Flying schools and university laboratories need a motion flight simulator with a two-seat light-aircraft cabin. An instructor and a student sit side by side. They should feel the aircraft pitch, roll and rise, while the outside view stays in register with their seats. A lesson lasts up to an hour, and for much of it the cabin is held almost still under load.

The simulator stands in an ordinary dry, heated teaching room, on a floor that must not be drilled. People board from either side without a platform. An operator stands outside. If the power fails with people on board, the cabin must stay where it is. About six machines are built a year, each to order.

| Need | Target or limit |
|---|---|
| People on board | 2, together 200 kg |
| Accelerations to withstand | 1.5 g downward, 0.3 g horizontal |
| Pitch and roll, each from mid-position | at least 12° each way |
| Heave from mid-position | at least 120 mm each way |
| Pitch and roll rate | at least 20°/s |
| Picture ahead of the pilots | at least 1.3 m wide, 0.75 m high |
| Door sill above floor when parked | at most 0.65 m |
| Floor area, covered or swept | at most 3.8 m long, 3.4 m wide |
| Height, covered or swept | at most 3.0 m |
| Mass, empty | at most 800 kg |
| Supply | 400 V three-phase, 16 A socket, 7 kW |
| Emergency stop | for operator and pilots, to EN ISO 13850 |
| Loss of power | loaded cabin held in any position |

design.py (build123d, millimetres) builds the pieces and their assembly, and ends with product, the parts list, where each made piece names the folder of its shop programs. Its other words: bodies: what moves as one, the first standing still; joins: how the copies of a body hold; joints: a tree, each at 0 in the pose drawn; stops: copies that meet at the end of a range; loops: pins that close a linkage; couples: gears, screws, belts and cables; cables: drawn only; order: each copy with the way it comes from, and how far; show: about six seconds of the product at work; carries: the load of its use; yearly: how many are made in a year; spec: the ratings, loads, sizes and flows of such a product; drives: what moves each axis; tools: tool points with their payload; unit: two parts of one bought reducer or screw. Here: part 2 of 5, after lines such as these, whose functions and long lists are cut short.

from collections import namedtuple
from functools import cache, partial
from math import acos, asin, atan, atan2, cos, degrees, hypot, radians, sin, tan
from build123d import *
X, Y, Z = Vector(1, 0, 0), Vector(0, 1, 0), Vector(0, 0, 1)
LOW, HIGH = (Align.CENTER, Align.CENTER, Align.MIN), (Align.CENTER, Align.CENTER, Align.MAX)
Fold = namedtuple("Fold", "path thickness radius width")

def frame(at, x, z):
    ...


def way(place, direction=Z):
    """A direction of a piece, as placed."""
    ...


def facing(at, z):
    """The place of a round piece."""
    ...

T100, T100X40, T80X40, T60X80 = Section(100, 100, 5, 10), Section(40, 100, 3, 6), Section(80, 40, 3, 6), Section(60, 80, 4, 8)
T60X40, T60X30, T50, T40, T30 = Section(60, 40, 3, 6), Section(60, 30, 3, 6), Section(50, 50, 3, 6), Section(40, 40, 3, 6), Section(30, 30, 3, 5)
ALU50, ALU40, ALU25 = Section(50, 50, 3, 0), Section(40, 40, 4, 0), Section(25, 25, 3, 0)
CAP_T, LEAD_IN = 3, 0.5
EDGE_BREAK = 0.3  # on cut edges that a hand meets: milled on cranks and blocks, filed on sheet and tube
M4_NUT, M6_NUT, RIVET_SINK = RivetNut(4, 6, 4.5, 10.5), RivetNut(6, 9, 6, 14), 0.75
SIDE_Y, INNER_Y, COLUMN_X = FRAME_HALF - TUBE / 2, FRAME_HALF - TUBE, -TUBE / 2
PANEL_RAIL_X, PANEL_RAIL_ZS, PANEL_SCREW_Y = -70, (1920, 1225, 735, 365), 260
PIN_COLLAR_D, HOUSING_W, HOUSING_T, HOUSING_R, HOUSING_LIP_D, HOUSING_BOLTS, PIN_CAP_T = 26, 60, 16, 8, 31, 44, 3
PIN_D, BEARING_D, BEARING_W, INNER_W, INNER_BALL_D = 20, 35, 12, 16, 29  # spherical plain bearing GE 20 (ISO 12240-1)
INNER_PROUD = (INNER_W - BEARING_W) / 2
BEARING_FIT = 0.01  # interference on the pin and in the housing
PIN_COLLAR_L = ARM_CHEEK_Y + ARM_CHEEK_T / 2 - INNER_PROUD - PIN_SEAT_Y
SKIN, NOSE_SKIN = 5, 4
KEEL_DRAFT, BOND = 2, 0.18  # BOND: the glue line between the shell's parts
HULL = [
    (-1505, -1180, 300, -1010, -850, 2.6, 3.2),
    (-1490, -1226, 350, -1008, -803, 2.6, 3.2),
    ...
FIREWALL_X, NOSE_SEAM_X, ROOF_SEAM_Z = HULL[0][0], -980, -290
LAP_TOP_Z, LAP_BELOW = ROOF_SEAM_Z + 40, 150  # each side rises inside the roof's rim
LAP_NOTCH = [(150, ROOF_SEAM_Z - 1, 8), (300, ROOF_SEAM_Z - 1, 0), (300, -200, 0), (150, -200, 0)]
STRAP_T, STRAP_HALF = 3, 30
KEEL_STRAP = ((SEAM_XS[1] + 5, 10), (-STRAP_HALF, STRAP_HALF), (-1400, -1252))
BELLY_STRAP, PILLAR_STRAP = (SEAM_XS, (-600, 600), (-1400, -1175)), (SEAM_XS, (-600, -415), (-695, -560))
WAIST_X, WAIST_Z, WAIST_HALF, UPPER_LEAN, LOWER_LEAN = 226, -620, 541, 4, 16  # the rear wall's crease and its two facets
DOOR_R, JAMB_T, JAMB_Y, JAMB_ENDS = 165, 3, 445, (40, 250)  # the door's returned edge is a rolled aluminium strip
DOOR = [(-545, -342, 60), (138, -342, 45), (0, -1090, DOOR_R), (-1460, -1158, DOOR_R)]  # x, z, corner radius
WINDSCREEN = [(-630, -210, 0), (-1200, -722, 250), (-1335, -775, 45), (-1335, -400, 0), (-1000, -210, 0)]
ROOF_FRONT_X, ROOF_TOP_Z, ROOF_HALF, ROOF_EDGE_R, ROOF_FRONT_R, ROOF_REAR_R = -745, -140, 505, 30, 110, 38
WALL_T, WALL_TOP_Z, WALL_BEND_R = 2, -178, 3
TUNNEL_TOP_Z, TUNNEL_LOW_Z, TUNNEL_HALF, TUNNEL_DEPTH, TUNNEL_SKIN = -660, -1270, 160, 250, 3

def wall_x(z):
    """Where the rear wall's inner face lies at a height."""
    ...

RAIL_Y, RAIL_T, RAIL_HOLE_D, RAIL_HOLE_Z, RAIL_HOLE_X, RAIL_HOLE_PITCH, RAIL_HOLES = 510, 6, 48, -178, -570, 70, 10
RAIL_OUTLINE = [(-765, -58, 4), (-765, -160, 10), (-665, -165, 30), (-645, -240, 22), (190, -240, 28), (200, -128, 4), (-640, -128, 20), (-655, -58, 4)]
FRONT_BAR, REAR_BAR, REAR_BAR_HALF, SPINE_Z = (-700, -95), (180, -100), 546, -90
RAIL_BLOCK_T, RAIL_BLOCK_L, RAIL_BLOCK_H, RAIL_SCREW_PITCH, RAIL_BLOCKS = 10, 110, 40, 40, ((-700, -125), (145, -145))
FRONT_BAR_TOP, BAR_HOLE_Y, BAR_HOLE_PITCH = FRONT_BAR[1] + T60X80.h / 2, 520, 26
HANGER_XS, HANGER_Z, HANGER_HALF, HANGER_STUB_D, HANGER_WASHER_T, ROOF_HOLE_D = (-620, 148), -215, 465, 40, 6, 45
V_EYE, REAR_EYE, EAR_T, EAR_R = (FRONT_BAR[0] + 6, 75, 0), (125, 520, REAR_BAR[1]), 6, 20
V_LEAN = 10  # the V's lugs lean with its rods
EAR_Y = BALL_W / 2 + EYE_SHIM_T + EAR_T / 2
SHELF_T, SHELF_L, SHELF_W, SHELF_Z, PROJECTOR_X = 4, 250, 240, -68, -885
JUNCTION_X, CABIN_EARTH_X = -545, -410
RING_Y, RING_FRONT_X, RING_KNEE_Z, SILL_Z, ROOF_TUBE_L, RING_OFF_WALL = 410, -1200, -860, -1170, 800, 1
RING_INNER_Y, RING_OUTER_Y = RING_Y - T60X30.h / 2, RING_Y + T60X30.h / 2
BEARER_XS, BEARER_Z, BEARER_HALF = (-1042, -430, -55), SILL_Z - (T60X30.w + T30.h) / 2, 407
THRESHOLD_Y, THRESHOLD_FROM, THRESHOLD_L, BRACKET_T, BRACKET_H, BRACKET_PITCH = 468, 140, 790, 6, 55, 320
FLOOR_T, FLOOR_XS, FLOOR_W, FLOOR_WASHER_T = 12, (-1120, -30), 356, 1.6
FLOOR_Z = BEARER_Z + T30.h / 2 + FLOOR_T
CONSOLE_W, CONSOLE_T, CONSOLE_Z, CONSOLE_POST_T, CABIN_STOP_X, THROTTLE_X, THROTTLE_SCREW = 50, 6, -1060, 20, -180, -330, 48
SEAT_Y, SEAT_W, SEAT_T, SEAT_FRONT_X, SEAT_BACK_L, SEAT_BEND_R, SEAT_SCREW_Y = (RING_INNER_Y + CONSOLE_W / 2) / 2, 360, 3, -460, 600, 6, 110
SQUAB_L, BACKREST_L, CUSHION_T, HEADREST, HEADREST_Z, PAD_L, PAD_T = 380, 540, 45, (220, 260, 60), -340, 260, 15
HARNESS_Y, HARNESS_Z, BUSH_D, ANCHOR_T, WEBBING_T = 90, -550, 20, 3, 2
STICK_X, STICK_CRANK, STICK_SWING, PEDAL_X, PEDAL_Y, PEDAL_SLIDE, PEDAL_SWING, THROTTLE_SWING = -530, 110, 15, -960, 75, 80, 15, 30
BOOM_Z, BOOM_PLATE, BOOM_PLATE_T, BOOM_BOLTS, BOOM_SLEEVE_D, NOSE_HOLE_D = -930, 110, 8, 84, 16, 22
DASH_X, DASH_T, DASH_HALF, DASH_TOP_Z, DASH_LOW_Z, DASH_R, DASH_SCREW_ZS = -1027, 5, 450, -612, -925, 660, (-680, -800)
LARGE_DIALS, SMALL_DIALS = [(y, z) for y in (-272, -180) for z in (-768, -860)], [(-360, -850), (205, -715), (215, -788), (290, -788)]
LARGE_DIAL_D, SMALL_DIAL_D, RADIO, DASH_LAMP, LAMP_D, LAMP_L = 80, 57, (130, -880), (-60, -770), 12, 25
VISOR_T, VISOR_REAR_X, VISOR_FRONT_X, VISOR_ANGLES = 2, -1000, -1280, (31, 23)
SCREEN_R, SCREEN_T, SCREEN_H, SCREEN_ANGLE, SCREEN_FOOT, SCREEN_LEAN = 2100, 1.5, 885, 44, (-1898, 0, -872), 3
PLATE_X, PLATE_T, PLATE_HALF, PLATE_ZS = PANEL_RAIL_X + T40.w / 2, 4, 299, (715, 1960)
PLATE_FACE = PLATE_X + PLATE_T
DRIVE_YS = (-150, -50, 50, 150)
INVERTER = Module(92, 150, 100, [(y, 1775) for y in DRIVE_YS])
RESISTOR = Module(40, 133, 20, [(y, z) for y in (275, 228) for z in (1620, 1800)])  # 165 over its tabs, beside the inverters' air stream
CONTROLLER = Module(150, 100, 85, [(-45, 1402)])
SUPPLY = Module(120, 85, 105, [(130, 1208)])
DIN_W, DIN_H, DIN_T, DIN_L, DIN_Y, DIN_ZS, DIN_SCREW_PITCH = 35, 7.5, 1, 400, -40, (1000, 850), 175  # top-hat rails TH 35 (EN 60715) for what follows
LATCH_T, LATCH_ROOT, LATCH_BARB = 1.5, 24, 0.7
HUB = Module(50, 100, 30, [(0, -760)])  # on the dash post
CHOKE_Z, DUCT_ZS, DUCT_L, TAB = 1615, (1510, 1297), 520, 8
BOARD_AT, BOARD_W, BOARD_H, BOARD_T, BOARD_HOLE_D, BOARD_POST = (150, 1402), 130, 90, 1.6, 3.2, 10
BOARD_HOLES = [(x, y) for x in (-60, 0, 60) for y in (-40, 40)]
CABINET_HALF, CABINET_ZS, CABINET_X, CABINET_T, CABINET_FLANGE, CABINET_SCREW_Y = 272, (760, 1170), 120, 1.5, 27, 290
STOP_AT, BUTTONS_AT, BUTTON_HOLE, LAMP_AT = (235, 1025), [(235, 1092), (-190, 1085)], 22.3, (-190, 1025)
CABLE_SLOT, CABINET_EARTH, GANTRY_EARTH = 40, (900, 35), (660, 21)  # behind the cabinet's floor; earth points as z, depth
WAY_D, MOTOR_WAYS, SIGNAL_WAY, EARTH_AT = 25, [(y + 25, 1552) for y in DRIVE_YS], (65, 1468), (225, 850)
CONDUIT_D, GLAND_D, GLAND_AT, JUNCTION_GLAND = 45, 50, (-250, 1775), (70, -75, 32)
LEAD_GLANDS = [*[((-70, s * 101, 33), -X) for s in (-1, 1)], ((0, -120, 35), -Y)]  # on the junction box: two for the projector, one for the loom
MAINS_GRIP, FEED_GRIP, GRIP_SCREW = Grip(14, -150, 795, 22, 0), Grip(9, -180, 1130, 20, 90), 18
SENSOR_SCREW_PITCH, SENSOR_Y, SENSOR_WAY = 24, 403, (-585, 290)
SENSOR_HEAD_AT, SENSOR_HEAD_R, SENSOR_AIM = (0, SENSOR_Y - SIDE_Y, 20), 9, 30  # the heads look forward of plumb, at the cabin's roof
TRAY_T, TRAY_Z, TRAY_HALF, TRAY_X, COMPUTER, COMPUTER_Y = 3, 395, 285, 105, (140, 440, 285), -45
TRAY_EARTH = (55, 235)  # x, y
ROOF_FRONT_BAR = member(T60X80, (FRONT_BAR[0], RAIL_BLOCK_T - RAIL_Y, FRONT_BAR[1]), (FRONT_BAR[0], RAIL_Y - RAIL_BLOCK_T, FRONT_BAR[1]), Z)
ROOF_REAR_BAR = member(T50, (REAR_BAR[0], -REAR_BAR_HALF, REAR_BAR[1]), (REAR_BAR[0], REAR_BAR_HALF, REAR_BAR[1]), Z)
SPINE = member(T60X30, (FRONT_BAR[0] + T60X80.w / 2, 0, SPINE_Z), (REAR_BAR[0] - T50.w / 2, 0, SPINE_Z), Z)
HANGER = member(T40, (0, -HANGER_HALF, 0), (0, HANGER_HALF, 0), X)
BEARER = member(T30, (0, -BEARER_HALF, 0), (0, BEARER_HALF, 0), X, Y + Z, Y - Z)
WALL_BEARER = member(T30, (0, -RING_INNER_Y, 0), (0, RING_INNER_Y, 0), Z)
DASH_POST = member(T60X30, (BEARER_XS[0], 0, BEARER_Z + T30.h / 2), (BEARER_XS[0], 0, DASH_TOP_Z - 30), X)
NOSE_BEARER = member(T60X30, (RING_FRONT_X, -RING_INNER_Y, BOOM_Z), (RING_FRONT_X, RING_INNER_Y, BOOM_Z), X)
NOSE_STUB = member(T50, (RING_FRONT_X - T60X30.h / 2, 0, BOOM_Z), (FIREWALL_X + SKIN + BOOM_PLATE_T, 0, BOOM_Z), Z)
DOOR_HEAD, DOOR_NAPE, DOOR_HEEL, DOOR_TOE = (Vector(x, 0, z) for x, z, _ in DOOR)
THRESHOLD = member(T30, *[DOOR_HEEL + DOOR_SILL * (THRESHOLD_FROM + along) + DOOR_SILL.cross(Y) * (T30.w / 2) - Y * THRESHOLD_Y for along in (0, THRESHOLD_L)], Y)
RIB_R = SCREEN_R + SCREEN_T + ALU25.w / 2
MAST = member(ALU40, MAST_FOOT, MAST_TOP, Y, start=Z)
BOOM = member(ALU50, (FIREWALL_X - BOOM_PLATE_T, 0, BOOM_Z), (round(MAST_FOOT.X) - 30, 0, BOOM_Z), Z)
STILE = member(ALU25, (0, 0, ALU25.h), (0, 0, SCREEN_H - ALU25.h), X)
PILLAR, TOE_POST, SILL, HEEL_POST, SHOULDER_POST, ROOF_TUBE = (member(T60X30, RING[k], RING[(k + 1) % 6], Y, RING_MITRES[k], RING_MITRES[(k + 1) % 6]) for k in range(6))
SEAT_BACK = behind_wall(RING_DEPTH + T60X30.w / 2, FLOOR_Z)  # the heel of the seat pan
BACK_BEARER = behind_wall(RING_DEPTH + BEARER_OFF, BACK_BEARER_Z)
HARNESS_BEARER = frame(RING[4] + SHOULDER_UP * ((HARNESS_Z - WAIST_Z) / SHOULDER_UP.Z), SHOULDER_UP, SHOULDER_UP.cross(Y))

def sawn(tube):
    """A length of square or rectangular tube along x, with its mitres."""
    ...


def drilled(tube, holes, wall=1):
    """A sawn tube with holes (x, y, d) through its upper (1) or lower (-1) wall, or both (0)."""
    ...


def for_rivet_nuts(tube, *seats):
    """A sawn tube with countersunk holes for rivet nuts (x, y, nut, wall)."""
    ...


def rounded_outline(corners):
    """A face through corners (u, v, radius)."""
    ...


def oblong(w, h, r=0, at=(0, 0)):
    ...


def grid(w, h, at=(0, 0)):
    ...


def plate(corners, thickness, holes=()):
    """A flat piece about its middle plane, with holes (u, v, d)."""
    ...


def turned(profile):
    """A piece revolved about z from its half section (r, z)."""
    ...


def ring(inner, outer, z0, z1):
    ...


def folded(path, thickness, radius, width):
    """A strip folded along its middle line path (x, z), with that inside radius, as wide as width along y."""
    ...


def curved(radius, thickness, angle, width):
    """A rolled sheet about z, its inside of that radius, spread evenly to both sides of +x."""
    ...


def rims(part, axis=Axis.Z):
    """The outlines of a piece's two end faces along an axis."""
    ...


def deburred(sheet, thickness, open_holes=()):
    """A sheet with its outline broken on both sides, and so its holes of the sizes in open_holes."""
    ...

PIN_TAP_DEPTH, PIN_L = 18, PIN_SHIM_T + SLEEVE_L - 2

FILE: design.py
PIVOT_PIN = [(0, -PIN_L), (PIN_D / 2 - 1, -PIN_L), (PIN_D / 2 - 0.02, 1 - PIN_L), (PIN_D / 2 - 0.02, 0), (PIN_COLLAR_D / 2, 0), (PIN_COLLAR_D / 2, PIN_COLLAR_L), ((PIN_D + BEARING_FIT) / 2, PIN_COLLAR_L),
             ((PIN_D + BEARING_FIT) / 2, PIN_COLLAR_L + INNER_W - 1), (PIN_D / 2 - 0.5, PIN_COLLAR_L + INNER_W - 0.5), (0, PIN_COLLAR_L + INNER_W - 0.5)]


def make_pivot_pin():
    with BuildPart() as pin:
        add(turned(PIVOT_PIN))
        with Locations((0, 0, PIVOT_PIN[-1][1]), facing((0, 0, -PIN_L), -Z)):
            Hole(4, PIN_TAP_DEPTH)  # M8
    return pin.part


PIN_CAP = [(4.25, 0), (PIN_COLLAR_D / 2, 0), (PIN_COLLAR_D / 2, PIN_CAP_T - 0.5), (PIN_COLLAR_D / 2 - 0.5, PIN_CAP_T), (4.25, PIN_CAP_T)]


def make_pin_cap():
    return turned(PIN_CAP)


def make_bearing_housing():
    with BuildPart() as housing:
        with BuildSketch():
            RectangleRounded(HOUSING_W, HOUSING_W, HOUSING_R)
            Circle(HOUSING_LIP_D / 2, mode=Mode.SUBTRACT)
            with GridLocations(HOUSING_BOLTS, HOUSING_BOLTS, 2, 2):
                Circle(3.3, mode=Mode.SUBTRACT)
        extrude(amount=HOUSING_T)
        with Locations(facing((0, 0, 0), -Z)):
            CounterSinkHole((BEARING_D - BEARING_FIT) / 2, BEARING_D / 2 + LEAD_IN, BEARING_W, 90)
    return housing.part


def make_inner_ring():
    with BuildPart() as race:
        add(ring(PIN_D, BEARING_D, -INNER_PROUD, BEARING_W + INNER_PROUD))
        with Locations((0, 0, BEARING_W / 2)):
            Sphere(INNER_BALL_D / 2, mode=Mode.INTERSECT)
    return race.part


def make_outer_ring():
    with BuildPart() as race:
        Cylinder(BEARING_D / 2, BEARING_W, align=LOW)
        chamfer(race.edges().filter_by(GeomType.CIRCLE), 0.6)
        with Locations((0, 0, BEARING_W / 2)):
            Sphere(INNER_BALL_D / 2 + 0.03, mode=Mode.SUBTRACT)
    return race.part


# ---- Roof frame
def make_roof_front_bar():
    return drilled(ROOF_FRONT_BAR, [(60, 0, 6.5)], -1)  # vent


def make_roof_rear_bar():
    with BuildPart() as bar:
        add(sawn(ROOF_REAR_BAR))
        chamfer(rims(bar, Axis.X), EDGE_BREAK)
        with Locations(*[facing((REAR_BAR_HALF + s * BAR_HOLE_Y, -T50.w / 2, 0), -Y) for s in (-1, 1)]), GridLocations(BAR_HOLE_PITCH, BAR_HOLE_PITCH, 2, 2):
            Hole(3.25, T50.wall + 2)  # in its rear face; they also vent it
    return bar.part


JUNCTION_SCREWS = [JUNCTION_X + s * 82 for s in (-1, 1)]


def make_spine():
    return for_rivet_nuts(SPINE, *[(x - SPINE.place.position.X, 0, size, 1) for x, size in (*zip(JUNCTION_SCREWS, (M6_NUT, M6_NUT)), (CABIN_EARTH_X, M4_NUT))])


def rail_block(height):
    return plate(oblong(RAIL_BLOCK_L, height, 0, (0, (height - RAIL_BLOCK_H) / 2)), RAIL_BLOCK_T, [(k * RAIL_SCREW_PITCH, 0, 8) for k in (-1, 0, 1)])


def make_rail_block():
    return rail_block(RAIL_BLOCK_H)


def make_front_rail_block():
    return rail_block(FRONT_BAR_TOP - RAIL_BLOCKS[0][1] + RAIL_BLOCK_H / 2)  # it closes the front bar's end


RAIL_SCREWS = [(x + k * RAIL_SCREW_PITCH, z) for x, z in RAIL_BLOCKS for k in (-1, 0, 1)]


def make_side_rail():
    lightening = [(RAIL_HOLE_X + k * RAIL_HOLE_PITCH, RAIL_HOLE_Z, RAIL_HOLE_D) for k in range(RAIL_HOLES)]
    return deburred(plate(RAIL_OUTLINE, RAIL_T, [*lightening, *[(*p, 9) for p in RAIL_SCREWS], *[(x, HANGER_Z, 17) for x in HANGER_XS]]), RAIL_T, [RAIL_HOLE_D])


def ear(eyes, foot, reach):
    """A clevis cheek: eyes along u, and its foot, so wide, a reach under them."""
    half = max(eyes) + EAR_R
    return plate([(-foot / 2, -reach, 0), (foot / 2, -reach, 0), (half, EAR_R, EAR_R - 1), (-half, EAR_R, EAR_R - 1)], EAR_T, [(u, 0, 16.5) for u in eyes])


def v_ear(side):
    drop = V_EYE[2] - FRONT_BAR_TOP - (side * EAR_Y + EAR_T / 2) * sin(radians(V_LEAN))
    return ear((-V_EYE[1], V_EYE[1]), 2 * (V_EYE[1] + EAR_R), drop / cos(radians(V_LEAN)))


def make_v_ear():
    return v_ear(1)


def make_tall_v_ear():
    return v_ear(-1)


def make_rod_ear():
    return ear((0,), 2 * EAR_R, REAR_BAR[0] - T50.w / 2 - REAR_EYE[0])


def make_arm_ear():
    return ear((0,), 90, -SPINE_Z - T60X30.h / 2)


PROJECTOR_SCREWS = grid(120, 160, (PROJECTOR_X, 0))
SHELF_X = FRONT_BAR[0] - T60X80.w / 2 - SHELF_L / 2


def make_projector_shelf():
    return plate(oblong(SHELF_L, SHELF_W, 5), SHELF_T, [(x - SHELF_X, y, 5.5) for x, y in PROJECTOR_SCREWS])


# ---- Cradle
def make_pillar():
    return sawn(PILLAR)


def make_toe_post():
    return sawn(TOE_POST)


def make_sill():
    return drilled(SILL, [(SILL.length / 3, 0, 6.5), (BEARER_XS[2] - RING_FRONT_X, 0, BUSH_D)], 0)  # vent, and the lap belt's bush


def make_heel_post():
    return sawn(HEEL_POST)


def make_shoulder_post():
    return sawn(SHOULDER_POST)


def make_roof_tube():
    return sawn(ROOF_TUBE)


HARNESS_SCREW_YS = [s * SEAT_Y + k * HARNESS_Y for s in (-1, 1) for k in (-1, 1)]
SEAT_SCREW_YS = [s * SEAT_Y + k * SEAT_SCREW_Y for s in (-1, 1) for k in (-1, 1)]


def make_hanger():
    return sawn(HANGER)


STUB_FLANGE, SPACER_BORE, HANGER_BLOCK_D = 20, 17, 50
SPACER_L, HANGER_BLOCK_L = RAIL_Y - HANGER_HALF - STUB_FLANGE, HANGER_HALF + STUB_FLANGE - RING_OUTER_Y


def make_hanger_end():
    with BuildPart() as end:
        Box(T40.w, T40.h, STUB_FLANGE, align=HIGH)
        Hole(8)  # M16
    return end.part


def make_hanger_block():
    with BuildPart() as block:
        Cylinder(HANGER_BLOCK_D / 2, HANGER_BLOCK_L, align=HIGH)
        Hole(8, 34)  # M16
    return block.part


SPACER = [(SPACER_BORE / 2, 0), (HANGER_STUB_D / 2 - 0.5, 0), (HANGER_STUB_D / 2, 0.5), (HANGER_STUB_D / 2, SPACER_L - 0.5), (HANGER_STUB_D / 2 - 0.5, SPACER_L), (SPACER_BORE / 2, SPACER_L)]


def make_hanger_spacer():
    return turned(SPACER)


def make_bearer():
    with BuildPart() as bearer:
        add(sawn(BEARER))
        with Locations(*[facing((BEARER_HALF + y, T30.w / 2, 0), Y) for y in SEAT_SCREW_YS]):
            CounterSinkHole(M6_NUT.body / 2, M6_NUT.body / 2 + RIVET_SINK, T30.wall + 2, 90)
    return bearer.part


def make_wall_bearer():
    return for_rivet_nuts(WALL_BEARER, *[(RING_INNER_Y + y, 0, M6_NUT, 1) for y in SEAT_SCREW_YS])  # vents, where no nut is set


def make_harness_bearer():
    return drilled(WALL_BEARER, [(RING_INNER_Y, 0, 6.5), *[(RING_INNER_Y + y, 0, BUSH_D) for y in HARNESS_SCREW_YS]], 0)  # vent, and the shoulder straps' bushes


def make_anchor_bush():
    return ring(10, BUSH_D, -T30.h, 0)  # M10, welded into both walls


def make_nose_bearer():
    return drilled(NOSE_BEARER, [(100, 0, 6.5)])  # vent


def make_threshold():
    return sawn(THRESHOLD)


def make_threshold_bracket():
    """From the sill's outer face: u runs outward, and the threshold lies on v = 0."""
    reach = THRESHOLD_Y + T30.h / 2 - T30.r - RING_OUTER_Y
    return plate([(0, 0, 0), (0, -BRACKET_H, 0), (10, -BRACKET_H, 4), (reach, -8, 4), (reach, 0, 0)], BRACKET_T)


CONSOLE_FOOT_Z = BEARER_Z + T30.h / 2
CONSOLE_POST_H = CONSOLE_Z - CONSOLE_T - CONSOLE_FOOT_Z


def make_console_post():
    with BuildPart() as post:
        Box(CONSOLE_POST_T, CONSOLE_W, CONSOLE_POST_H, align=LOW)
        with Locations(facing((0, CONSOLE_W / 2, SILL_Z - CONSOLE_FOOT_Z), Y)):
            Hole(5)  # M10: the rear post anchors both lap belts
    return post.part


def make_console():
    outline = oblong(BEARER_XS[2] - BEARER_XS[1] + 2 * CONSOLE_POST_T, CONSOLE_W, 8, (sum(BEARER_XS[1:]) / 2, 0))
    return plate(outline, CONSOLE_T, [(CABIN_STOP_X, 0, BUTTON_HOLE), *[(THROTTLE_X + s * THROTTLE_SCREW, 0, 6) for s in (-1, 1)]])


HUB_SCREW_ZS = [HUB.places[0][1] + s * (HUB.h / 2 + TAB) for s in (-1, 1)]


def make_dash_post():
    foot = DASH_POST.place.position.Z
    return for_rivet_nuts(DASH_POST, *[(z - foot, 0, M6_NUT, 1) for z in DASH_SCREW_ZS], *[(z - foot, 0, M4_NUT, -1) for z in HUB_SCREW_ZS])


def make_nose_stub():
    return drilled(NOSE_STUB, [(NOSE_STUB.length - 40, 0, 6.5)], -1)  # vent


def make_nose_plate():
    return plate(oblong(BOOM_PLATE, BOOM_PLATE, 8), BOOM_PLATE_T, [(*p, 8) for p in grid(BOOM_BOLTS, BOOM_BOLTS)])


FLOOR_SCREWS = [(x, k * SEAT_SCREW_Y) for x in BEARER_XS for k in (-1, 1)]
STICK_HOLES, PEDAL_HOLES = (100, 100), (230, 60)
STICK_SCREWS, PEDAL_SCREWS = grid(*STICK_HOLES, (STICK_X, 0)), grid(*PEDAL_HOLES, (PEDAL_X, 0))


def make_floor_board():
    outline = oblong(FLOOR_XS[1] - FLOOR_XS[0], FLOOR_W, 10, (sum(FLOOR_XS) / 2, 0))
    return plate(outline, FLOOR_T, [(*p, 6.6) for p in FLOOR_SCREWS + STICK_SCREWS + PEDAL_SCREWS])


SEAT_SCREW_UP = (BACK_BEARER.position - SEAT_BACK.position).dot(way(SEAT_BACK))
SEAT_HEEL = SEAT_BACK.position + Vector(-SEAT_T / 2 * tan(radians(45 - LOWER_LEAN / 2)), 0, SEAT_T / 2)
SEAT_FOLD = Fold([(SEAT_FRONT_X, SEAT_HEEL.Z), *[(p.X, p.Z) for p in (SEAT_HEEL, SEAT_HEEL + way(SEAT_BACK) * SEAT_BACK_L)]], SEAT_T, SEAT_BEND_R, SEAT_W)


def make_seat_pan():
    with BuildPart() as pan:
        add(folded(*SEAT_FOLD))
        with Locations(*[(x, y, FLOOR_Z) for x, y in FLOOR_SCREWS[2:]], *[SEAT_BACK * facing((0, k * SEAT_SCREW_Y, SEAT_SCREW_UP), X) for k in (-1, 1)]):
            Cylinder(3.3, 4 * SEAT_T, mode=Mode.SUBTRACT)
    return pan.part


# ---- Instrument panel: its own frame has u = y and v = z of the cabin
RADIO_SCREWS = [(RADIO[0] + s * 72, RADIO[1]) for s in (-1, 1)]


def make_dash():
    with BuildPart() as dash:
        with BuildSketch():
            with Locations((0, DASH_TOP_Z - DASH_R)):
                Circle(DASH_R)
            add(rounded_outline(oblong(2 * DASH_HALF, 400, 30, (0, DASH_LOW_Z + 200))), mode=Mode.INTERSECT)
            for places, d in ((LARGE_DIALS, LARGE_DIAL_D + 0.5), (SMALL_DIALS, SMALL_DIAL_D + 0.5), ([DASH_LAMP], LAMP_D + 0.3), ([(0, z) for z in DASH_SCREW_ZS], 6.6), (RADIO_SCREWS, 4)):
                with Locations(*places):
                    Circle(d / 2, mode=Mode.SUBTRACT)
            with Locations(RADIO):
                RectangleRounded(126, 34, 2, mode=Mode.SUBTRACT)
        extrude(amount=DASH_T / 2, both=True)
        chamfer(rims(dash), EDGE_BREAK)
    return dash.part


def visor_outline():
    """The glare shield's blank: u runs round the arch, v along the cabin."""
    rear, front, half = *(radians(a) * (DASH_R + VISOR_T / 2) for a in VISOR_ANGLES), (VISOR_REAR_X - VISOR_FRONT_X) / 2
    return [(-rear, half), (-rear, half - 40), (-front, -half), (front, -half), (rear, half - 40), (rear, half)]


def make_visor():
    length = VISOR_REAR_X - VISOR_FRONT_X
    with BuildPart() as visor:
        add(curved(DASH_R, VISOR_T, 2 * VISOR_ANGLES[0], length))
        (a, high), (b, low) = visor_outline()[4], visor_outline()[3]
        for s in (-1, 1):  # the corners taper forward
            steps = [((a + (b - a) * k / 8) / (DASH_R + VISOR_T / 2) * s, high + (low - high) * k / 8) for k in range(-1, 10)]
            loft([Face(Wire.make_polygon([(r * cos(t), r * sin(t), z) for r, t in ((DASH_R - 30, u), (DASH_R + 30, u), (DASH_R + 30, s * 0.8), (DASH_R - 30, s * 0.8))])) for u, z in steps], mode=Mode.SUBTRACT)
    return deburred(visor.part, VISOR_T)


# ---- Screen
def make_screen():
    return deburred(curved(SCREEN_R, SCREEN_T, SCREEN_ANGLE, SCREEN_H), SCREEN_T)


def make_screen_rib():
    with BuildPart() as rib:
        with BuildSketch(Plane.XZ.rotated((0, 0, -SCREEN_ANGLE / 2))):
            with Locations((RIB_R, 0)):
                Rectangle(ALU25.w, ALU25.h)
                Rectangle(ALU25.w - 2 * ALU25.wall, ALU25.h - 2 * ALU25.wall, mode=Mode.SUBTRACT)
        revolve(axis=Axis.Z, revolution_arc=SCREEN_ANGLE)
    return rib.part


def make_screen_stile():
    return sawn(STILE)


def make_mast():
    with BuildPart() as mast:
        add(sawn(MAST))
        chamfer(mast.faces().sort_by(Axis.X)[-1].edges(), EDGE_BREAK)  # its open end
    return mast.part


def make_boom():
    with BuildPart() as boom:
        add(sawn(BOOM))
        chamfer(boom.faces().sort_by(Axis.X)[-1].edges(), EDGE_BREAK)  # its open end
    return boom.part


def make_boom_plate():
    return plate(oblong(BOOM_PLATE, BOOM_PLATE, 8), BOOM_PLATE_T, [(*p, 9) for p in grid(BOOM_BOLTS, BOOM_BOLTS)])


# ---- Cabin shell
def hull_stations(count=30):
    """Stations at even steps along the skin, on curves through HULL that never overshoot."""
    steps = [hypot(b[0] - a[0], b[2] - a[2]) ** 0.7 for a, b in zip(HULL, HULL[1:])]
    rates = [[(v - u) / h for u, v in zip(a, b)] for a, b, h in zip(HULL, HULL[1:], steps)]
    slopes = [rates[0], *([2 * p * q / (p + q) if p * q > 0 else 0 for p, q in zip(a, b)] for a, b in zip(rates, rates[1:])), rates[-1]]

    def station(share):
        s, k = share * sum(steps), 0
        while k < len(steps) - 1 and s > steps[k]:
            s, k = s - steps[k], k + 1
        t, h = s / steps[k], steps[k]
        return [(1 + 2 * t) * (1 - t) ** 2 * a + t * (1 - t) ** 2 * h * p + t * t * (3 - 2 * t) * b + t * t * (t - 1) * h * q for a, b, p, q in zip(HULL[k], HULL[k + 1], slopes[k], slopes[k + 1])]

    return [(station(i / count), station(i / count + 1e-4)) for i in range(count + 1)]


def hull_point(station, angle):
    """A point of the left skin; angle runs from the keel (-90) to the crown (90)."""
    x, keel, half, mid, crown, above, below = station
    c, s, n = abs(cos(radians(angle))), sin(radians(angle)), above if angle > 0 else below
    r = (c ** n + abs(s) ** n) ** (-1 / n)
    high = (crown - mid if angle > 0 else mid - keel) - half * tan(radians(KEEL_DRAFT)) * r * c
    return Vector(x, -half * r * c, mid + high * r * s)


@cache
def hull(inset=0, whole=False):
    """The left half of the cabin's body, or all of it, a given depth under the skin."""
    sections = []
    for k, (here, ahead) in enumerate(stations := hull_stations()):
        points = []
        for angle in (-90 + 7.5 * j for j in range(25)):
            p = hull_point(here, angle)
            across = hull_point(here, min(angle + 0.01, 90)) - hull_point(here, max(angle - 0.01, -90))
            p += across.cross(hull_point(ahead, angle) - p).normalized() * inset
            x = here[0] + inset if k == 0 else here[0] + inset / 5 if k == len(stations) - 1 else p.X
            points.append(Vector(x, p.Y if abs(angle) < 90 else (0 if whole else inset / 5), p.Z))
        back = [Vector(p.X, -p.Y, p.Z) for p in points[::-1]]
        spline = partial(Edge.make_spline, parameters=list(range(25)))
        sections.append(Wire([spline(points), spline(back) if whole else Edge.make_line(points[-1], points[0])]))
    return Solid.make_loft(sections)


def side_cut(corners):
    """A prism across the cabin, for trimming."""
    return Solid.extrude(Plane.XZ.offset(700) * rounded_outline(corners), Y * 1400)


def roof_lap(inset=0):
    """What the sides have of the roof's inner form, a depth under their skin."""
    return roof_body(SKIN + 1.5 * BOND + inset, LAP_BELOW)


def side_shell():
    corners = [(NOSE_SEAM_X, LAP_TOP_Z), (NOSE_SEAM_X, -1400), (wall_x(-1400), -1400), (WAIST_X, WAIST_Z), (wall_x(LAP_TOP_Z), LAP_TOP_Z)]
    with BuildPart() as side:
        add(roof_lap())
        split(bisect_by=Plane.XZ.offset(ROOF_HALF / 2), keep=Keep.TOP)
        add(hull())
        add(side_cut([(*c, 0) for c in corners]), mode=Mode.INTERSECT)
        for opening in (DOOR, WINDSCREEN, LAP_NOTCH):
            add(side_cut(opening), mode=Mode.SUBTRACT)
        add(hull(SKIN), mode=Mode.SUBTRACT)
        add(roof_lap(SKIN), mode=Mode.SUBTRACT)
    return side.part


@cache
def make_left_side():
    return side_shell()


def make_right_side():
    return mirror(make_left_side(), Plane.XZ)


def make_nose():
    with BuildPart() as nose:
        add(hull(SKIN - NOSE_SKIN, True))
        split(bisect_by=Plane.YZ.offset(NOSE_SEAM_X - BOND), keep=Keep.BOTTOM)
        add(side_cut(DOOR), mode=Mode.SUBTRACT)
        add(side_cut(WINDSCREEN), mode=Mode.SUBTRACT)
        add(hull(SKIN, True), mode=Mode.SUBTRACT)
        with Locations(*[facing((FIREWALL_X, y, z), -X) for y, z in grid(BOOM_BOLTS, BOOM_BOLTS, (0, BOOM_Z))]):
            Hole(NOSE_HOLE_D / 2, 3 * SKIN)  # the nose floats round the boom's sleeves
    return nose.part


def strap(room):
    with BuildPart() as part:
        with Locations(tuple(low for low, _ in room)):
            Box(*[high - low for low, high in room], align=Align.MIN)
        add(hull(SKIN + BOND, True), mode=Mode.INTERSECT)
        add(hull(SKIN + STRAP_T, True), mode=Mode.SUBTRACT)
    return part.part


def make_keel_strap():
    return strap(KEEL_STRAP)


def make_belly_strap():
    return strap(BELLY_STRAP)

@cache
def make_left_pillar_strap():
    return strap(PILLAR_STRAP)


def make_right_pillar_strap():
    return mirror(make_left_pillar_strap(), Plane.XZ)


def jamb_path():
    """The jamb's middle line (x, z): down the windscreen pillar, along the threshold, and up behind the seat."""
    points = [DOOR_HEAD + (DOOR_TOE - DOOR_HEAD).normalized() * JAMB_ENDS[0], DOOR_TOE, DOOR_HEEL, DOOR_HEEL + (DOOR_NAPE - DOOR_HEEL).normalized() * JAMB_ENDS[1]]
    runs = [(b - a).normalized() for a, b in zip(points, points[1:])]
    points = [p + (a + b).cross(Y) * ((JAMB_T + BOND) / 2 / (1 + a.dot(b))) for p, a, b in zip(points, [runs[0], *runs], [*runs, runs[-1]])]
    return [(p.X, p.Z) for p in points]


JAMB_FOLD = Fold(jamb_path(), JAMB_T, DOOR_R - JAMB_T - BOND / 2, 1200)


def jamb_stations(count=40):
    """Points at even steps along the left jamb's outer edge, which lies in the skin, each with the strip's heading."""
    with BuildLine(Plane.XZ) as middle:
        FilletPolyline(*JAMB_FOLD.path, radius=JAMB_FOLD.radius + JAMB_T / 2)
    line = Wire(middle.line.edges())
    return [(hull().find_intersection_points(Axis(line @ (k / count) - Y * JAMB_FOLD.width, Y))[0][0], line % (k / count)) for k in range(count + 1)]


@cache
def make_left_jamb():
    stations = jamb_stations()
    stations = [(stations[0][0] * 2 - stations[1][0], stations[0][1]), *stations, (stations[-1][0] * 2 - stations[-2][0], stations[-1][1])]
    with BuildPart() as jamb:
        add(folded(*JAMB_FOLD))
        split(bisect_by=Plane.XZ.offset(JAMB_Y), keep=Keep.TOP)
        loft([Face(Wire.make_polygon([at + heading.cross(Y) * u - Y * v for u, v in grid(20, 200, (0, 100))])) for at, heading in stations], mode=Mode.SUBTRACT)
    return deburred(jamb.part, JAMB_T)


def make_right_jamb():
    return mirror(make_left_jamb(), Plane.XZ)


def roof_body(inset=0, below=0):
    """The roof's body a depth under its skin, carried on below its rim."""
    lean, rim = tan(radians(UPPER_LEAN)), ROOF_SEAM_Z - below
    shrink = inset / cos(radians(UPPER_LEAN)) - below * lean
    front, rear, half = ROOF_FRONT_X + shrink, wall_x(ROOF_SEAM_Z) - shrink, ROOF_HALF - shrink
    rim_face = rounded_outline([(front, -half, ROOF_FRONT_R - shrink), (rear, -half, ROOF_REAR_R + 8 - shrink), (rear, half, ROOF_REAR_R + 8 - shrink), (front, half, ROOF_FRONT_R - shrink)])
    with BuildPart() as body:
        extrude(Pos(0, 0, rim) * rim_face, ROOF_TOP_Z - inset - rim, taper=UPPER_LEAN)
        fillet(body.edges().group_by(Axis.Z)[-1], ROOF_EDGE_R - inset)
    return body.part


def make_roof():
    with BuildPart() as roof:
        add(roof_body())
        add(roof_body(SKIN, 1), mode=Mode.SUBTRACT)
        with Locations(*[facing((x, 0, HANGER_Z), Y) for x in HANGER_XS]):
            Cylinder(ROOF_HOLE_D / 2, 3 * ROOF_HALF, mode=Mode.SUBTRACT)
    return roof.part


def wall_edge():
    """The left half of the rear wall's outline (y, z), from the keel up: the skin's own, where the facets cut it."""
    stations = [s for s, _ in hull_stations(120) if s[0] > -100]
    edge = []
    for angle in range(-90, 31, 5):
        line = [hull_point(s, angle) for s in stations]
        a, b = next((a, b) for a, b in zip(line, line[1:]) if b.X > wall_x(b.Z))
        edge.append(a + (b - a) * ((wall_x(a.Z) - a.X) / (b.X - a.X - wall_x(b.Z) + wall_x(a.Z))))
    return [(p.Y, p.Z) for p in edge if p.Z < ROOF_SEAM_Z - 40] + [(-ROOF_HALF, ROOF_SEAM_Z), (10 - ROOF_HALF, WALL_TOP_Z + 10)]


WALL_CABLE_Z, WALL_CREASE = -815, UPPER_LEAN + LOWER_LEAN
WALL_SETBACK = WALL_BEND_R * tan(radians(WALL_CREASE / 2))
FACETS = [Plane((WAIST_X, 0, WAIST_Z), x_dir=(-sin(radians(lean)), 0, s * cos(radians(lean))), z_dir=(cos(radians(lean)), 0, s * sin(radians(lean)))) for s, lean in ((1, UPPER_LEAN), (-1, LOWER_LEAN))]


def wall_facet(upper):
    """A facet's outline in its plane: u runs away from the crease."""
    lean = UPPER_LEAN if upper else LOWER_LEAN
    edge = [(abs(z - WAIST_Z) / cos(radians(lean)), y) for y, z in wall_edge() if abs(z - WAIST_Z) > 20 and (z > WAIST_Z) == upper]
    left, right = ([Vector(u, s * v) for u, v in [(WALL_SETBACK, -WAIST_HALF), *sorted(edge)]] for s in (1, -1))
    with BuildSketch() as facet:
        with BuildLine():
            if upper:
                Polyline(left[-2], left[-1], right[-1], right[-2])
                for side in (left, right):
                    Spline(*side[:-1], tangents=[X, (side[-1] - side[-2]).normalized()])
            else:
                Spline(*left, *right[-2::-1], tangents=[X, -X])
            Line(left[0], right[0])
        make_face()
        if not upper:
            with Locations(((WAIST_Z - WALL_CABLE_Z) / cos(radians(lean)), 0)):
                Circle(WAY_D / 2, mode=Mode.SUBTRACT)  # cable way under the tunnel
    return facet.face()


def make_rear_wall():
    with BuildPart() as wall:
        for plane, upper in zip(FACETS, (True, False)):
            extrude(plane * wall_facet(upper), WALL_T, dir=plane.z_dir)
        root = FACETS[0].from_local_coords((WALL_SETBACK, 0, -WALL_BEND_R))
        with BuildSketch(Plane(root, x_dir=FACETS[0].z_dir, z_dir=FACETS[0].x_dir)):
            with Locations((WALL_BEND_R + WALL_T / 2, 0)):
                Rectangle(WALL_T, 2 * WAIST_HALF)
        revolve(axis=Axis(root, Y), revolution_arc=WALL_CREASE)
    return deburred(wall.part, WALL_T)


TUNNEL_L = (TUNNEL_TOP_Z - TUNNEL_LOW_Z) / cos(radians(LOWER_LEAN))
TUNNEL_R, TUNNEL_RIDGE, TUNNEL_HOLE_AT, TUNNEL_HOLE_D = 15, 60, 130, WAY_D


def tunnel_body(inset=0):
    """The tunnel on the wall's plane: x runs down the wall from its tip, z out of it."""
    ridge, flank, floor = atan2(TUNNEL_DEPTH, TUNNEL_L - 40), radians(20), radians(8)
    with BuildPart() as body:
        with Locations((TUNNEL_L / 2, 0, -5)):
            Box(2 * TUNNEL_L, 4 * TUNNEL_HALF, 2 * TUNNEL_DEPTH, align=LOW)
        splay = (TUNNEL_HALF - TUNNEL_RIDGE) / TUNNEL_L
        faces = [((0, 0, 0), (-sin(ridge), 0, cos(ridge))), ((TUNNEL_L, 0, 0), (cos(floor), 0, sin(floor))), *[((0, s * TUNNEL_RIDGE, 0), (-splay, s, tan(flank))) for s in (-1, 1)]]
        for at, normal in faces:
            split(bisect_by=Plane(at, z_dir=normal).offset(-inset), keep=Keep.BOTTOM)
        fillet([e for e in body.edges() if e.center().Z > 0], TUNNEL_R - inset)
    return body.part


def tunnel_hole():
    ridge = atan2(TUNNEL_DEPTH, TUNNEL_L - 40)
    return facing((TUNNEL_HOLE_AT, 0, TUNNEL_HOLE_AT * tan(ridge)), (-sin(ridge), 0, cos(ridge)))


def make_tunnel():
    with BuildPart() as tunnel:
        add(tunnel_body())
        split(bisect_by=Plane.XY, keep=Keep.TOP)
        add(tunnel_body(TUNNEL_SKIN), mode=Mode.SUBTRACT)
        with Locations(tunnel_hole()):
            Cylinder(TUNNEL_HOLE_D / 2, 20, mode=Mode.SUBTRACT)
    return tunnel.part


# ---- Electrics: the mounting plate's own frame has u = y and v = z
MODULES = (INVERTER, RESISTOR, CONTROLLER, SUPPLY)
DIN_SCREWS = [(DIN_Y + k * DIN_SCREW_PITCH, z) for z in DIN_ZS for k in (-1, 0, 1)]
MODULE_SCREWS = [(y, z + s * (m.h / 2 + TAB)) for m in MODULES for y, z in m.places for s in (-1, 1)]
CHOKES = [(y, CHOKE_Z) for y in DRIVE_YS]
GRIP_SCREWS = [(g.y + s * GRIP_SCREW * (g.turn == 0), g.z + s * GRIP_SCREW * (g.turn != 0)) for g in (MAINS_GRIP, FEED_GRIP) for s in (-1, 1)]
BOARD_SCREWS = [(BOARD_AT[0] + x, BOARD_AT[1] + y) for x, y in BOARD_HOLES]
PLATE_SCREWS = [(s * PANEL_SCREW_Y, z) for z in PANEL_RAIL_ZS[:3] for s in (-1, 1)]
CABINET_SCREWS = grid(2 * CABINET_SCREW_Y, 340, (0, sum(CABINET_ZS) / 2))
TRAY_SCREWS = [(s * PANEL_SCREW_Y, PANEL_RAIL_ZS[3]) for s in (-1, 1)]
COMPUTER_X = PLATE_X + 10 + COMPUTER[0] / 2
COMPUTER_SCREWS = grid(70, 360, (COMPUTER_X, COMPUTER_Y))


def make_mounting_plate():
    holes = [(*p, 6.6) for p in PLATE_SCREWS] + [(*p, 4) for p in DIN_SCREWS + MODULE_SCREWS + CHOKES + GRIP_SCREWS + CABINET_SCREWS] + [(*p, 3) for p in BOARD_SCREWS]
    holes += [*[(*p, WAY_D) for p in (*MOTOR_WAYS, SIGNAL_WAY)], (*GLAND_AT, GLAND_D + 0.5), (*EARTH_AT, 4)]
    return deburred(plate(oblong(2 * PLATE_HALF, PLATE_ZS[1] - PLATE_ZS[0], 5, (0, sum(PLATE_ZS) / 2)), PLATE_T, holes), PLATE_T)


CABINET_DEPTH = CABINET_X - PLATE_FACE
CABINET_SIDE = [(CABINET_HALF - CABINET_T / 2, CABINET_DEPTH - CABINET_T / 2), (CABINET_HALF - CABINET_T / 2, CABINET_T / 2), (CABINET_HALF + CABINET_FLANGE, CABINET_T / 2)]
CABINET_FOLD = Fold([(-u, v) for u, v in CABINET_SIDE[::-1]] + CABINET_SIDE, CABINET_T, CABINET_T, CABINET_ZS[1] - CABINET_ZS[0])
TRAY_FOLD = Fold([(PLATE_X + TRAY_T / 2, PANEL_RAIL_ZS[3] - 20), (PLATE_X + TRAY_T / 2, TRAY_Z - TRAY_T / 2), (TRAY_X, TRAY_Z - TRAY_T / 2)], TRAY_T, TRAY_T, 2 * TRAY_HALF)


def make_cabinet():
    """About its middle: x across the columns, y up, z out from the mounting plate."""
    middle = sum(CABINET_ZS) / 2
    with BuildPart() as cabinet:
        add(folded(*CABINET_FOLD))
        with Locations(*[(y, z - middle, CABINET_DEPTH) for y, z in (STOP_AT, *BUTTONS_AT)]):
            Hole(BUTTON_HOLE / 2, 10)
        with Locations(*[(y, z - middle, CABINET_T) for y, z in CABINET_SCREWS]):
            Hole(2.4, 10)
        with Locations((LAMP_AT[0], LAMP_AT[1] - middle, CABINET_DEPTH)):
            Hole(LAMP_D / 2 + 0.15, 10)
        with Locations(facing((CABINET_HALF, CABINET_EARTH[0] - middle, CABINET_EARTH[1]), X)):
            Hole(2.25, 10)
    return deburred(cabinet.part, CABINET_T)


def make_cabinet_floor():
    depth = CABINET_DEPTH - CABINET_T - CABLE_SLOT
    return plate(oblong(2 * (CABINET_HALF - CABINET_T), depth, 2, (0, -CABLE_SLOT - depth / 2)), CABINET_T)


def make_computer_tray():
    with BuildPart() as tray:
        add(folded(*TRAY_FOLD))
        with Locations(*[facing((PLATE_X, y, z), X) for y, z in TRAY_SCREWS], *[(x, y, TRAY_Z) for x, y in COMPUTER_SCREWS]):
            Cylinder(3.3, 4 * TRAY_T, mode=Mode.SUBTRACT)
        with Locations((*TRAY_EARTH, TRAY_Z)):
            Hole(2.25, 2 * TRAY_T)
    return deburred(tray.part, TRAY_T)


def make_interface_board():
    with BuildPart() as board:
        Box(BOARD_W, BOARD_H, BOARD_T, align=LOW)
        with Locations(*BOARD_HOLES):
            Cylinder(BOARD_HOLE_D / 2, 4 * BOARD_T, mode=Mode.SUBTRACT)
    return board.part


# ---- Bought electrics and fittings
def module_case(m, ways):
    """A housing with a row of terminals along its upper and lower front edges."""
    with BuildPart() as unit:
        Box(m.w, m.h, m.d, align=LOW)
        with Locations(*[(0, s * m.h / 2, m.d) for s in (-1, 1)]):
            Box(m.w, m.h / 3, m.d / 4, mode=Mode.SUBTRACT)
            with Locations((0, 0, -m.d / 4)), GridLocations(m.w / (ways + 0.5), 1, ways, 1):
                Box(m.w / (ways + 2), 16, 8, mode=Mode.SUBTRACT)
        with Locations((0, m.h / 10, m.d)):
            Box(m.w * 0.6, m.h / 5, 2, mode=Mode.SUBTRACT)  # display or label
    return unit.part


def make_module(m, ways=3):
    """A housed unit on two screw tabs."""
    with BuildPart() as unit:
        add(module_case(m, ways))
        Box(min(m.w, 24), m.h + 4 * TAB, 2, align=LOW)
        with GridLocations(1, m.h + 2 * TAB, 1, 2):
            Cylinder(2.25, 6, mode=Mode.SUBTRACT)
    return unit.part


def make_rail_module(m, ways):
    """A housed unit whose two sprung latches snap behind a top-hat rail."""
    edge, under = DIN_W / 2, DIN_H - DIN_T
    half = [(m.h, 0), (m.h, 2.5), (edge + 2 * LATCH_T, 2.5), (edge + 2 * LATCH_T, LATCH_ROOT), (edge + LATCH_T, LATCH_ROOT), (edge + LATCH_T, 3), (edge, 3), (edge - LATCH_BARB, under),
            (edge, under), (edge, LATCH_ROOT), (edge - LATCH_T, LATCH_ROOT), (edge - LATCH_T, DIN_H)]
    with BuildPart() as unit:
        add(module_case(m, ways))
        with BuildSketch(Plane.YZ):
            Polygon(*half, *[(-u, v) for u, v in half[::-1]], align=None)
        extrude(amount=m.w, both=True, mode=Mode.SUBTRACT)
    return unit.part


def make_din_rail():
    with BuildPart() as rail:
        with BuildSketch(Plane.YZ):
            half = [(13.5, 0), (13.5, DIN_H - DIN_T), (DIN_W / 2, DIN_H - DIN_T), (DIN_W / 2, DIN_H), (12.5, DIN_H), (12.5, DIN_T)]
            Polygon(*half, *[(-u, v) for u, v in half[::-1]], align=None)
        extrude(amount=DIN_L / 2, both=True)
        with GridLocations(DIN_SCREW_PITCH, 1, 3, 1):
            Hole(2.25)
    return rail.part


def make_inverter():
    with BuildPart() as inverter:
        add(make_module(INVERTER))
        with Locations((0, 0, 4)), GridLocations(7, 1, 12, 1):
            Box(4, INVERTER.h, 10, align=LOW, mode=Mode.SUBTRACT)  # the heat sink's air channels
    return inverter.part


def make_choke():
    with BuildPart() as choke:
        add(turned([(2.25, 0), (32, 0), (32, 28), (16, 28), (16, 2), (2.25, 2)]))
        with Locations((0, 0, 44)):
            Torus(28, 17)
            with PolarLocations(28, 9), Locations(Rot(90, 0, 0)):
                Cylinder(18.5, 7)  # windings
    return choke.part


def make_duct():
    with BuildPart() as duct:
        with BuildSketch(Plane.YZ):
            with Locations((0, 22.5)):
                Rectangle(40, 45)
                Rectangle(36, 41, mode=Mode.SUBTRACT)
        extrude(amount=DUCT_L / 2, both=True)
        with Locations((0, 0, 24)), GridLocations(25, 1, 21, 1):
            Box(12, 50, 28, mode=Mode.SUBTRACT)  # wire slots
    return duct.part


def make_computer():
    with BuildPart() as case:
        Box(*COMPUTER, align=LOW)
        fillet(case.edges().filter_by(Axis.Y), 4)
        with Locations((-10, -COMPUTER[1] / 2, 130)):
            Box(70, 4, 75, mode=Mode.SUBTRACT)  # fan grille
        with Locations((0, -COMPUTER[1] / 2, 40)), GridLocations(28, 1, 3, 1):
            Box(18, 16, 12, mode=Mode.SUBTRACT)  # sockets
        with Locations(*[(COMPUTER[0] / 2, s * (COMPUTER[1] / 2 - 20), COMPUTER[2] / 2) for s in (-1, 1)]):
            Box(2, 1.5, COMPUTER[2], mode=Mode.SUBTRACT)  # the cover's seams
        with Locations(*[facing((COMPUTER[0] / 2, y, z), X) for y, z in grid(COMPUTER[1] - 70, COMPUTER[2] - 40, (0, COMPUTER[2] / 2))]):
            Cylinder(4, 2, align=LOW)  # its screws
        with Locations(*[facing((x - COMPUTER_X, y - COMPUTER_Y, 0), -Z) for x, y in COMPUTER_SCREWS]):
            Hole(3, 12)
    return case.part


def make_stop_button():
    return turned([(0, -20), (11, -20), (11, 0), (14.7, 0), (14.7, 11), (10, 11), (10, 20), (20, 20), (20, 32), (14, 38), (0, 39)])


def make_push_button():
    return turned([(0, -20), (11, -20), (11, 0), (14.7, 0), (14.7, 11), (11, 11), (11, 16), (0, 16)])


def make_lamp():
    return turned([(0, -LAMP_L), (LAMP_D / 2, -LAMP_L), (LAMP_D / 2, 0), (7.5, 0), (7.5, 2), (5, 3), (3, 6), (0, 7)])


def make_contact_block():
    with BuildPart() as block:
        Cylinder(15, 10, align=HIGH)
        with Locations((0, 0, -10)):
            Box(30, 40, 36, align=HIGH)
        Hole(11, 22)
    return block.part


def make_dial(d):
    with BuildPart() as dial:
        add(turned([(0, -45), (d / 2, -45), (d / 2, 0), (d / 2 + 3, 0), (d / 2 + 3, 3), (d / 2 - 2, 5), (d / 2 - 3, 1), (0, 1)]))
        with Locations((0, 0, 1)):
            with PolarLocations(d / 2 - 9, 12):
                Box(7, 1.5, 1, mode=Mode.SUBTRACT)  # scale
            Box(d / 2 - 8, 3, 1.5, rotation=(0, 0, 50), align=(Align.MIN, Align.CENTER, Align.MIN))  # hand
    return dial.part


def make_dial_ring(d):
    return ring(d, d + 8, -12, 0)


def make_radio():
    with BuildPart() as radio:
        Box(160, 42, 4, align=LOW)
        Box(124, 32, 90, align=HIGH)
        with Locations((-12, 4, 4)):
            Box(80, 16, 2, mode=Mode.SUBTRACT)
        with Locations((48, 0, 4)):
            Cylinder(9, 14, align=LOW)
        with GridLocations(RADIO_SCREWS[1][0] - RADIO_SCREWS[0][0], 1, 2, 1):
            Cylinder(2.25, 10, mode=Mode.SUBTRACT)
    return radio.part


AXLE_Z, CONTROL_W, CONTROL_FLANGE, GIMBAL_R, PEDAL_LIFT = 30, 76, 3, 20, 8


def lever_housing(width, height, slot, ys):
    """Levers stand in its slots, each on an axle."""
    with BuildPart() as base:
        Box(CONTROL_W, width, height, align=LOW)
        with Locations(*[(0, y, 12) for y in ys]):
            Box(slot, 20, height, align=LOW, mode=Mode.SUBTRACT)
        with Locations(*[(0, y, AXLE_Z) for y in ys]):
            Cylinder(4, 20, rotation=(90, 0, 0))
    return base.part


def control_flange(length, width, screws):
    with BuildPart() as flange:
        Box(length, width, CONTROL_FLANGE, align=LOW)
        with Locations(*screws):
            Hole(3.3)
    return flange.part


def make_stick_base():
    with BuildPart() as base:
        add(control_flange(120, 120, grid(*STICK_HOLES)))
        Box(CONTROL_W, CONTROL_W, AXLE_Z + 12, align=LOW)
        with Locations((0, 0, AXLE_Z)):
            Sphere(GIMBAL_R + 0.05, mode=Mode.SUBTRACT)  # the gimbal as a ball
    return base.part


def pedal_guide(length, play=0):
    """The dovetail on which the pedals' housing slides."""
    with BuildPart() as guide:
        with BuildSketch(Plane.YZ):
            Polygon((-10 - play, -PEDAL_LIFT), (10 + play, -PEDAL_LIFT), (20 + play, PEDAL_LIFT), (-20 - play, PEDAL_LIFT), align=None)
        extrude(amount=length / 2, both=True)
    return guide.part


PEDAL_RAIL_L = CONTROL_W + 2 * PEDAL_SLIDE + 20


def make_pedal_rail():
    with BuildPart() as rail:
        add(control_flange(PEDAL_RAIL_L, 80, grid(*PEDAL_HOLES)))
        with Locations((0, 0, PEDAL_LIFT)):
            add(pedal_guide(PEDAL_RAIL_L))
        with GridLocations(PEDAL_RAIL_L - 10, 1, 2, 1):
            Box(10, 40, 24, align=LOW)  # end stops
        with Locations((0, 0, 2 * PEDAL_LIFT)), GridLocations(PEDAL_SLIDE / 4, 1, 9, 1):
            Hole(4, 8)  # for the index pin
    return rail.part


def make_pedal_base():
    with BuildPart() as base:
        add(lever_housing(240, 55, 50, (-PEDAL_Y, PEDAL_Y)))
        add(pedal_guide(CONTROL_W, 0.1), mode=Mode.SUBTRACT)
        add(turned([(0, 55), (6, 55), (6, 68), (14, 72), (14, 82), (0, 84)]))  # the index pin's knob
    return base.part


def make_throttle_base():
    with BuildPart() as base:
        add(control_flange(2 * THROTTLE_SCREW + 20, CONSOLE_W, [(s * THROTTLE_SCREW, 0) for s in (-1, 1)]))
        add(lever_housing(CONSOLE_W, 50, 60, (0,)))
    return base.part


def make_lever(length, top):
    """A lever about its axle, which lies along y; top is its grip, plate or knob."""
    with BuildPart() as lever:
        Cylinder(12, 19.8, rotation=(90, 0, 0))
        Cylinder(8, length, align=LOW)
        Cylinder(4.05, 20, rotation=(90, 0, 0), mode=Mode.SUBTRACT)
        with Locations((0, 0, length)):
            add(top)
    return lever.part


def make_stick():
    """Cranked back over the seat's edge."""
    with BuildPart() as stick:
        with BuildLine(Plane.XZ):
            FilletPolyline((0, 0), (0, 130), (STICK_CRANK, 205), (STICK_CRANK, 245), radius=40)
        with BuildSketch():
            Circle(8)
        sweep()
        Sphere(GIMBAL_R)
        with Locations((STICK_CRANK, 0, 240)):
            add(turned([(0, -5), (15, -5), (17, 30), (15, 70), (20, 95), (16, 115), (0, 120)]))
    return stick.part


def make_pedal():
    return make_lever(110, Box(16, 80, 110))


def make_throttle_lever():
    return make_lever(85, Sphere(16))


def make_cushion(length, width=SEAT_W, thickness=CUSHION_T):
    with BuildPart() as cushion:
        Box(length, width, thickness, align=LOW)
        fillet(cushion.edges().filter_by(Axis.Z), 30)
        fillet(cushion.edges().group_by(Axis.Z)[-1], 20)
    return cushion.part


def make_headrest():
    with BuildPart() as headrest:
        add(make_cushion(*HEADREST))
        with Locations((ROOF_SEAM_Z - HEADREST_Z - 1, 0)):
            Box(HEADREST[0], HEADREST[1], SKIN, align=(Align.MIN, Align.CENTER, Align.MIN), mode=Mode.SUBTRACT)  # it gives over the roof's rim
    return headrest.part


def make_tube_pad():
    """An angle of foam on the two faces of a tube that a head could meet."""
    w, h = T60X30.w, T60X30.h
    return plate([(0, 0, 0), (w, 0, 0), (w, -PAD_T, 6), (-PAD_T, -PAD_T, PAD_T), (-PAD_T, h, 6), (0, h, 0)], PAD_L)


BACKREST = SEAT_BACK * frame((-SEAT_T, 0, SEAT_BACK_L - BACKREST_L / 2), Z, -X)
LAP_BELT, LAP_HALF, LAP_REACH = Pos(BEARER_XS[2], 0, SILL_Z) * Rot(0, -45, 0), RING_INNER_Y - SEAT_Y, 80
SHOULDER_ANCHORS = [HARNESS_BEARER * Pos(0, s * HARNESS_Y, T30.h / 2) for s in (-1, 1)]
LAP_ANCHORS = [LAP_BELT * frame((0, s * LAP_HALF, 0), Z, Y * -s) for s in (-1, 1)]


def make_harness():
    """Webbing, buckle and four steel anchor plates as one."""
    side, off = LAP_HALF - ANCHOR_T / 2, -SEAT_T - CUSHION_T - 3
    over = [*[SHOULDER_ANCHORS[0] * Pos(up, 0, ANCHOR_T / 2) for up in (18, 55)], *[SEAT_BACK * Pos(off, 0, up) for up in (SEAT_BACK_L, 180)], *[LAP_BELT * Pos(up, 0, LAP_REACH + 1) for up in (50, 0)]]
    with BuildPart() as harness:
        with Locations(*[(0, s * HARNESS_Y, 0) for s in (-1, 1)]):
            add(folded([(p.position.X, p.position.Z) for p in over], WEBBING_T, 6, 45))
        with Locations(LAP_BELT * Rot(0, 0, 90)):
            add(folded([(-side, 18), (-side, LAP_REACH), (side, LAP_REACH), (side, 18)], WEBBING_T, 10, 45))
        with Locations(LAP_BELT * Pos(0, 0, LAP_REACH)):
            Cylinder(32, 16, align=LOW)  # buckle
        with Locations(*[p * Pos(0, 0, ANCHOR_T / 2) for p in SHOULDER_ANCHORS + LAP_ANCHORS]):
            add(plate([(-13, -7, 8), (28, -27, 3), (28, 27, 3), (-13, 7, 8)], ANCHOR_T, [(0, 0, 11.5)]))
    return harness.part


def make_projector():
    with BuildPart() as projector:
        Box(200, 270, 95, align=LOW)
        fillet(projector.edges().filter_by(Axis.Z), 18)
        with Locations(Location((-100, 0, 50), (0, -90, 0))):
            Cylinder(34, 22, align=LOW)  # lens
        with Locations((0, 0, 50)), GridLocations(14, 270, 7, 2):
            Box(6, 8, 50, mode=Mode.SUBTRACT)  # vents
        with Locations(*[facing((x - PROJECTOR_X, y, 0), -Z) for x, y in PROJECTOR_SCREWS]):
            Hole(2.5, 12)
    return projector.part


def make_junction_box():
    with BuildPart() as box:
        Box(140, 240, 125, align=LOW)
        fillet(box.edges().filter_by(Axis.Z), 8)
        with Locations((0, 0, 105)):
            Box(144, 244, 4)  # the lid's lip
        Box(184, 40, 3, align=LOW)
        with Locations(*[(x - JUNCTION_X, 0) for x in JUNCTION_SCREWS]):
            Cylinder(3.3, 8, mode=Mode.SUBTRACT)
        with Locations(facing(JUNCTION_GLAND, X)):
            Cylinder(28, 22, align=LOW)  # the conduit's gland
            Cylinder(CONDUIT_D / 2 + 0.5, 22, align=LOW, mode=Mode.SUBTRACT)
        with Locations(*[facing(*gland) for gland in LEAD_GLANDS]):
            Hole(10, 10)
    return box.part


def make_grommet(wall):
    seat, half = WAY_D / 2, wall / 2
    return turned([(10, -half - 3), (seat - 0.5, -half - 3), (seat + 0.6, -half), (seat, -half), (seat, half), (seat + 3, half), (seat + 3, half + 2), (10, half + 2)])


def make_cord_grip(grip):
    with BuildPart() as clamp:
        Box(2 * GRIP_SCREW + 12, 14, 2, align=LOW)
        Box(grip.d + 8, 14, grip.depth + grip.d / 2 + 4, align=LOW)  # saddle and cap as one
        with Locations(facing((0, 0, grip.depth), Y)):
            Cylinder(grip.d / 2, 14, mode=Mode.SUBTRACT)
        with GridLocations(2 * GRIP_SCREW, 1, 2, 1):
            Cylinder(2.25, 6, mode=Mode.SUBTRACT)
    return clamp.part


def make_lead_gland():
    with BuildPart() as gland:
        add(turned([(6.2, -8), (10, -8), (10, 0), (11.5, 0), (11.5, 20), (9, 25), (6.2, 25)]))
        with BuildSketch():
            RegularPolygon(12, 6, major_radius=False)
            Circle(6.2, mode=Mode.SUBTRACT)
        extrude(amount=4)
    return gland.part


def make_conduit_gland():
    bore = CONDUIT_D / 2 + 0.5
    return turned([(bore, -10), (GLAND_D / 2, -10), (GLAND_D / 2, 0), (31, 0), (31, 8), (28, 8), (28, 22), (bore, 22)])


def make_height_sensor():
    """On a tab under the beam: y runs outward, z down."""
    reach = SENSOR_Y - SIDE_Y
    with BuildPart() as sensor:
        with Locations((0, reach / 2, 0)):
            Box(SENSOR_SCREW_PITCH + 16, reach + 16, 2, align=LOW)
        with Locations((0, reach, 0)):
            Box(50, 22, 22, align=LOW)
        with Locations(SENSOR_HEAD_AT):
            Sphere(SENSOR_HEAD_R, mode=Mode.SUBTRACT)
        with GridLocations(SENSOR_SCREW_PITCH, 1, 2, 1):
            Cylinder(2.75, 6, mode=Mode.SUBTRACT)
    return sensor.part


def make_sensor_head():
    """A ball that the sensor's housing clamps; its lens looks along z."""
    with BuildPart() as head:
        Sphere(SENSOR_HEAD_R)
        Cylinder(6, SENSOR_HEAD_R + 1, align=LOW)
    return head.part


def make_mains_plug():
    return turned([(0, 0), (12, 0), (16, 25), (26, 45), (30, 85), (30, 100), (28, 100), (28, 137), (25, 137), (25, 104), (0, 104)])
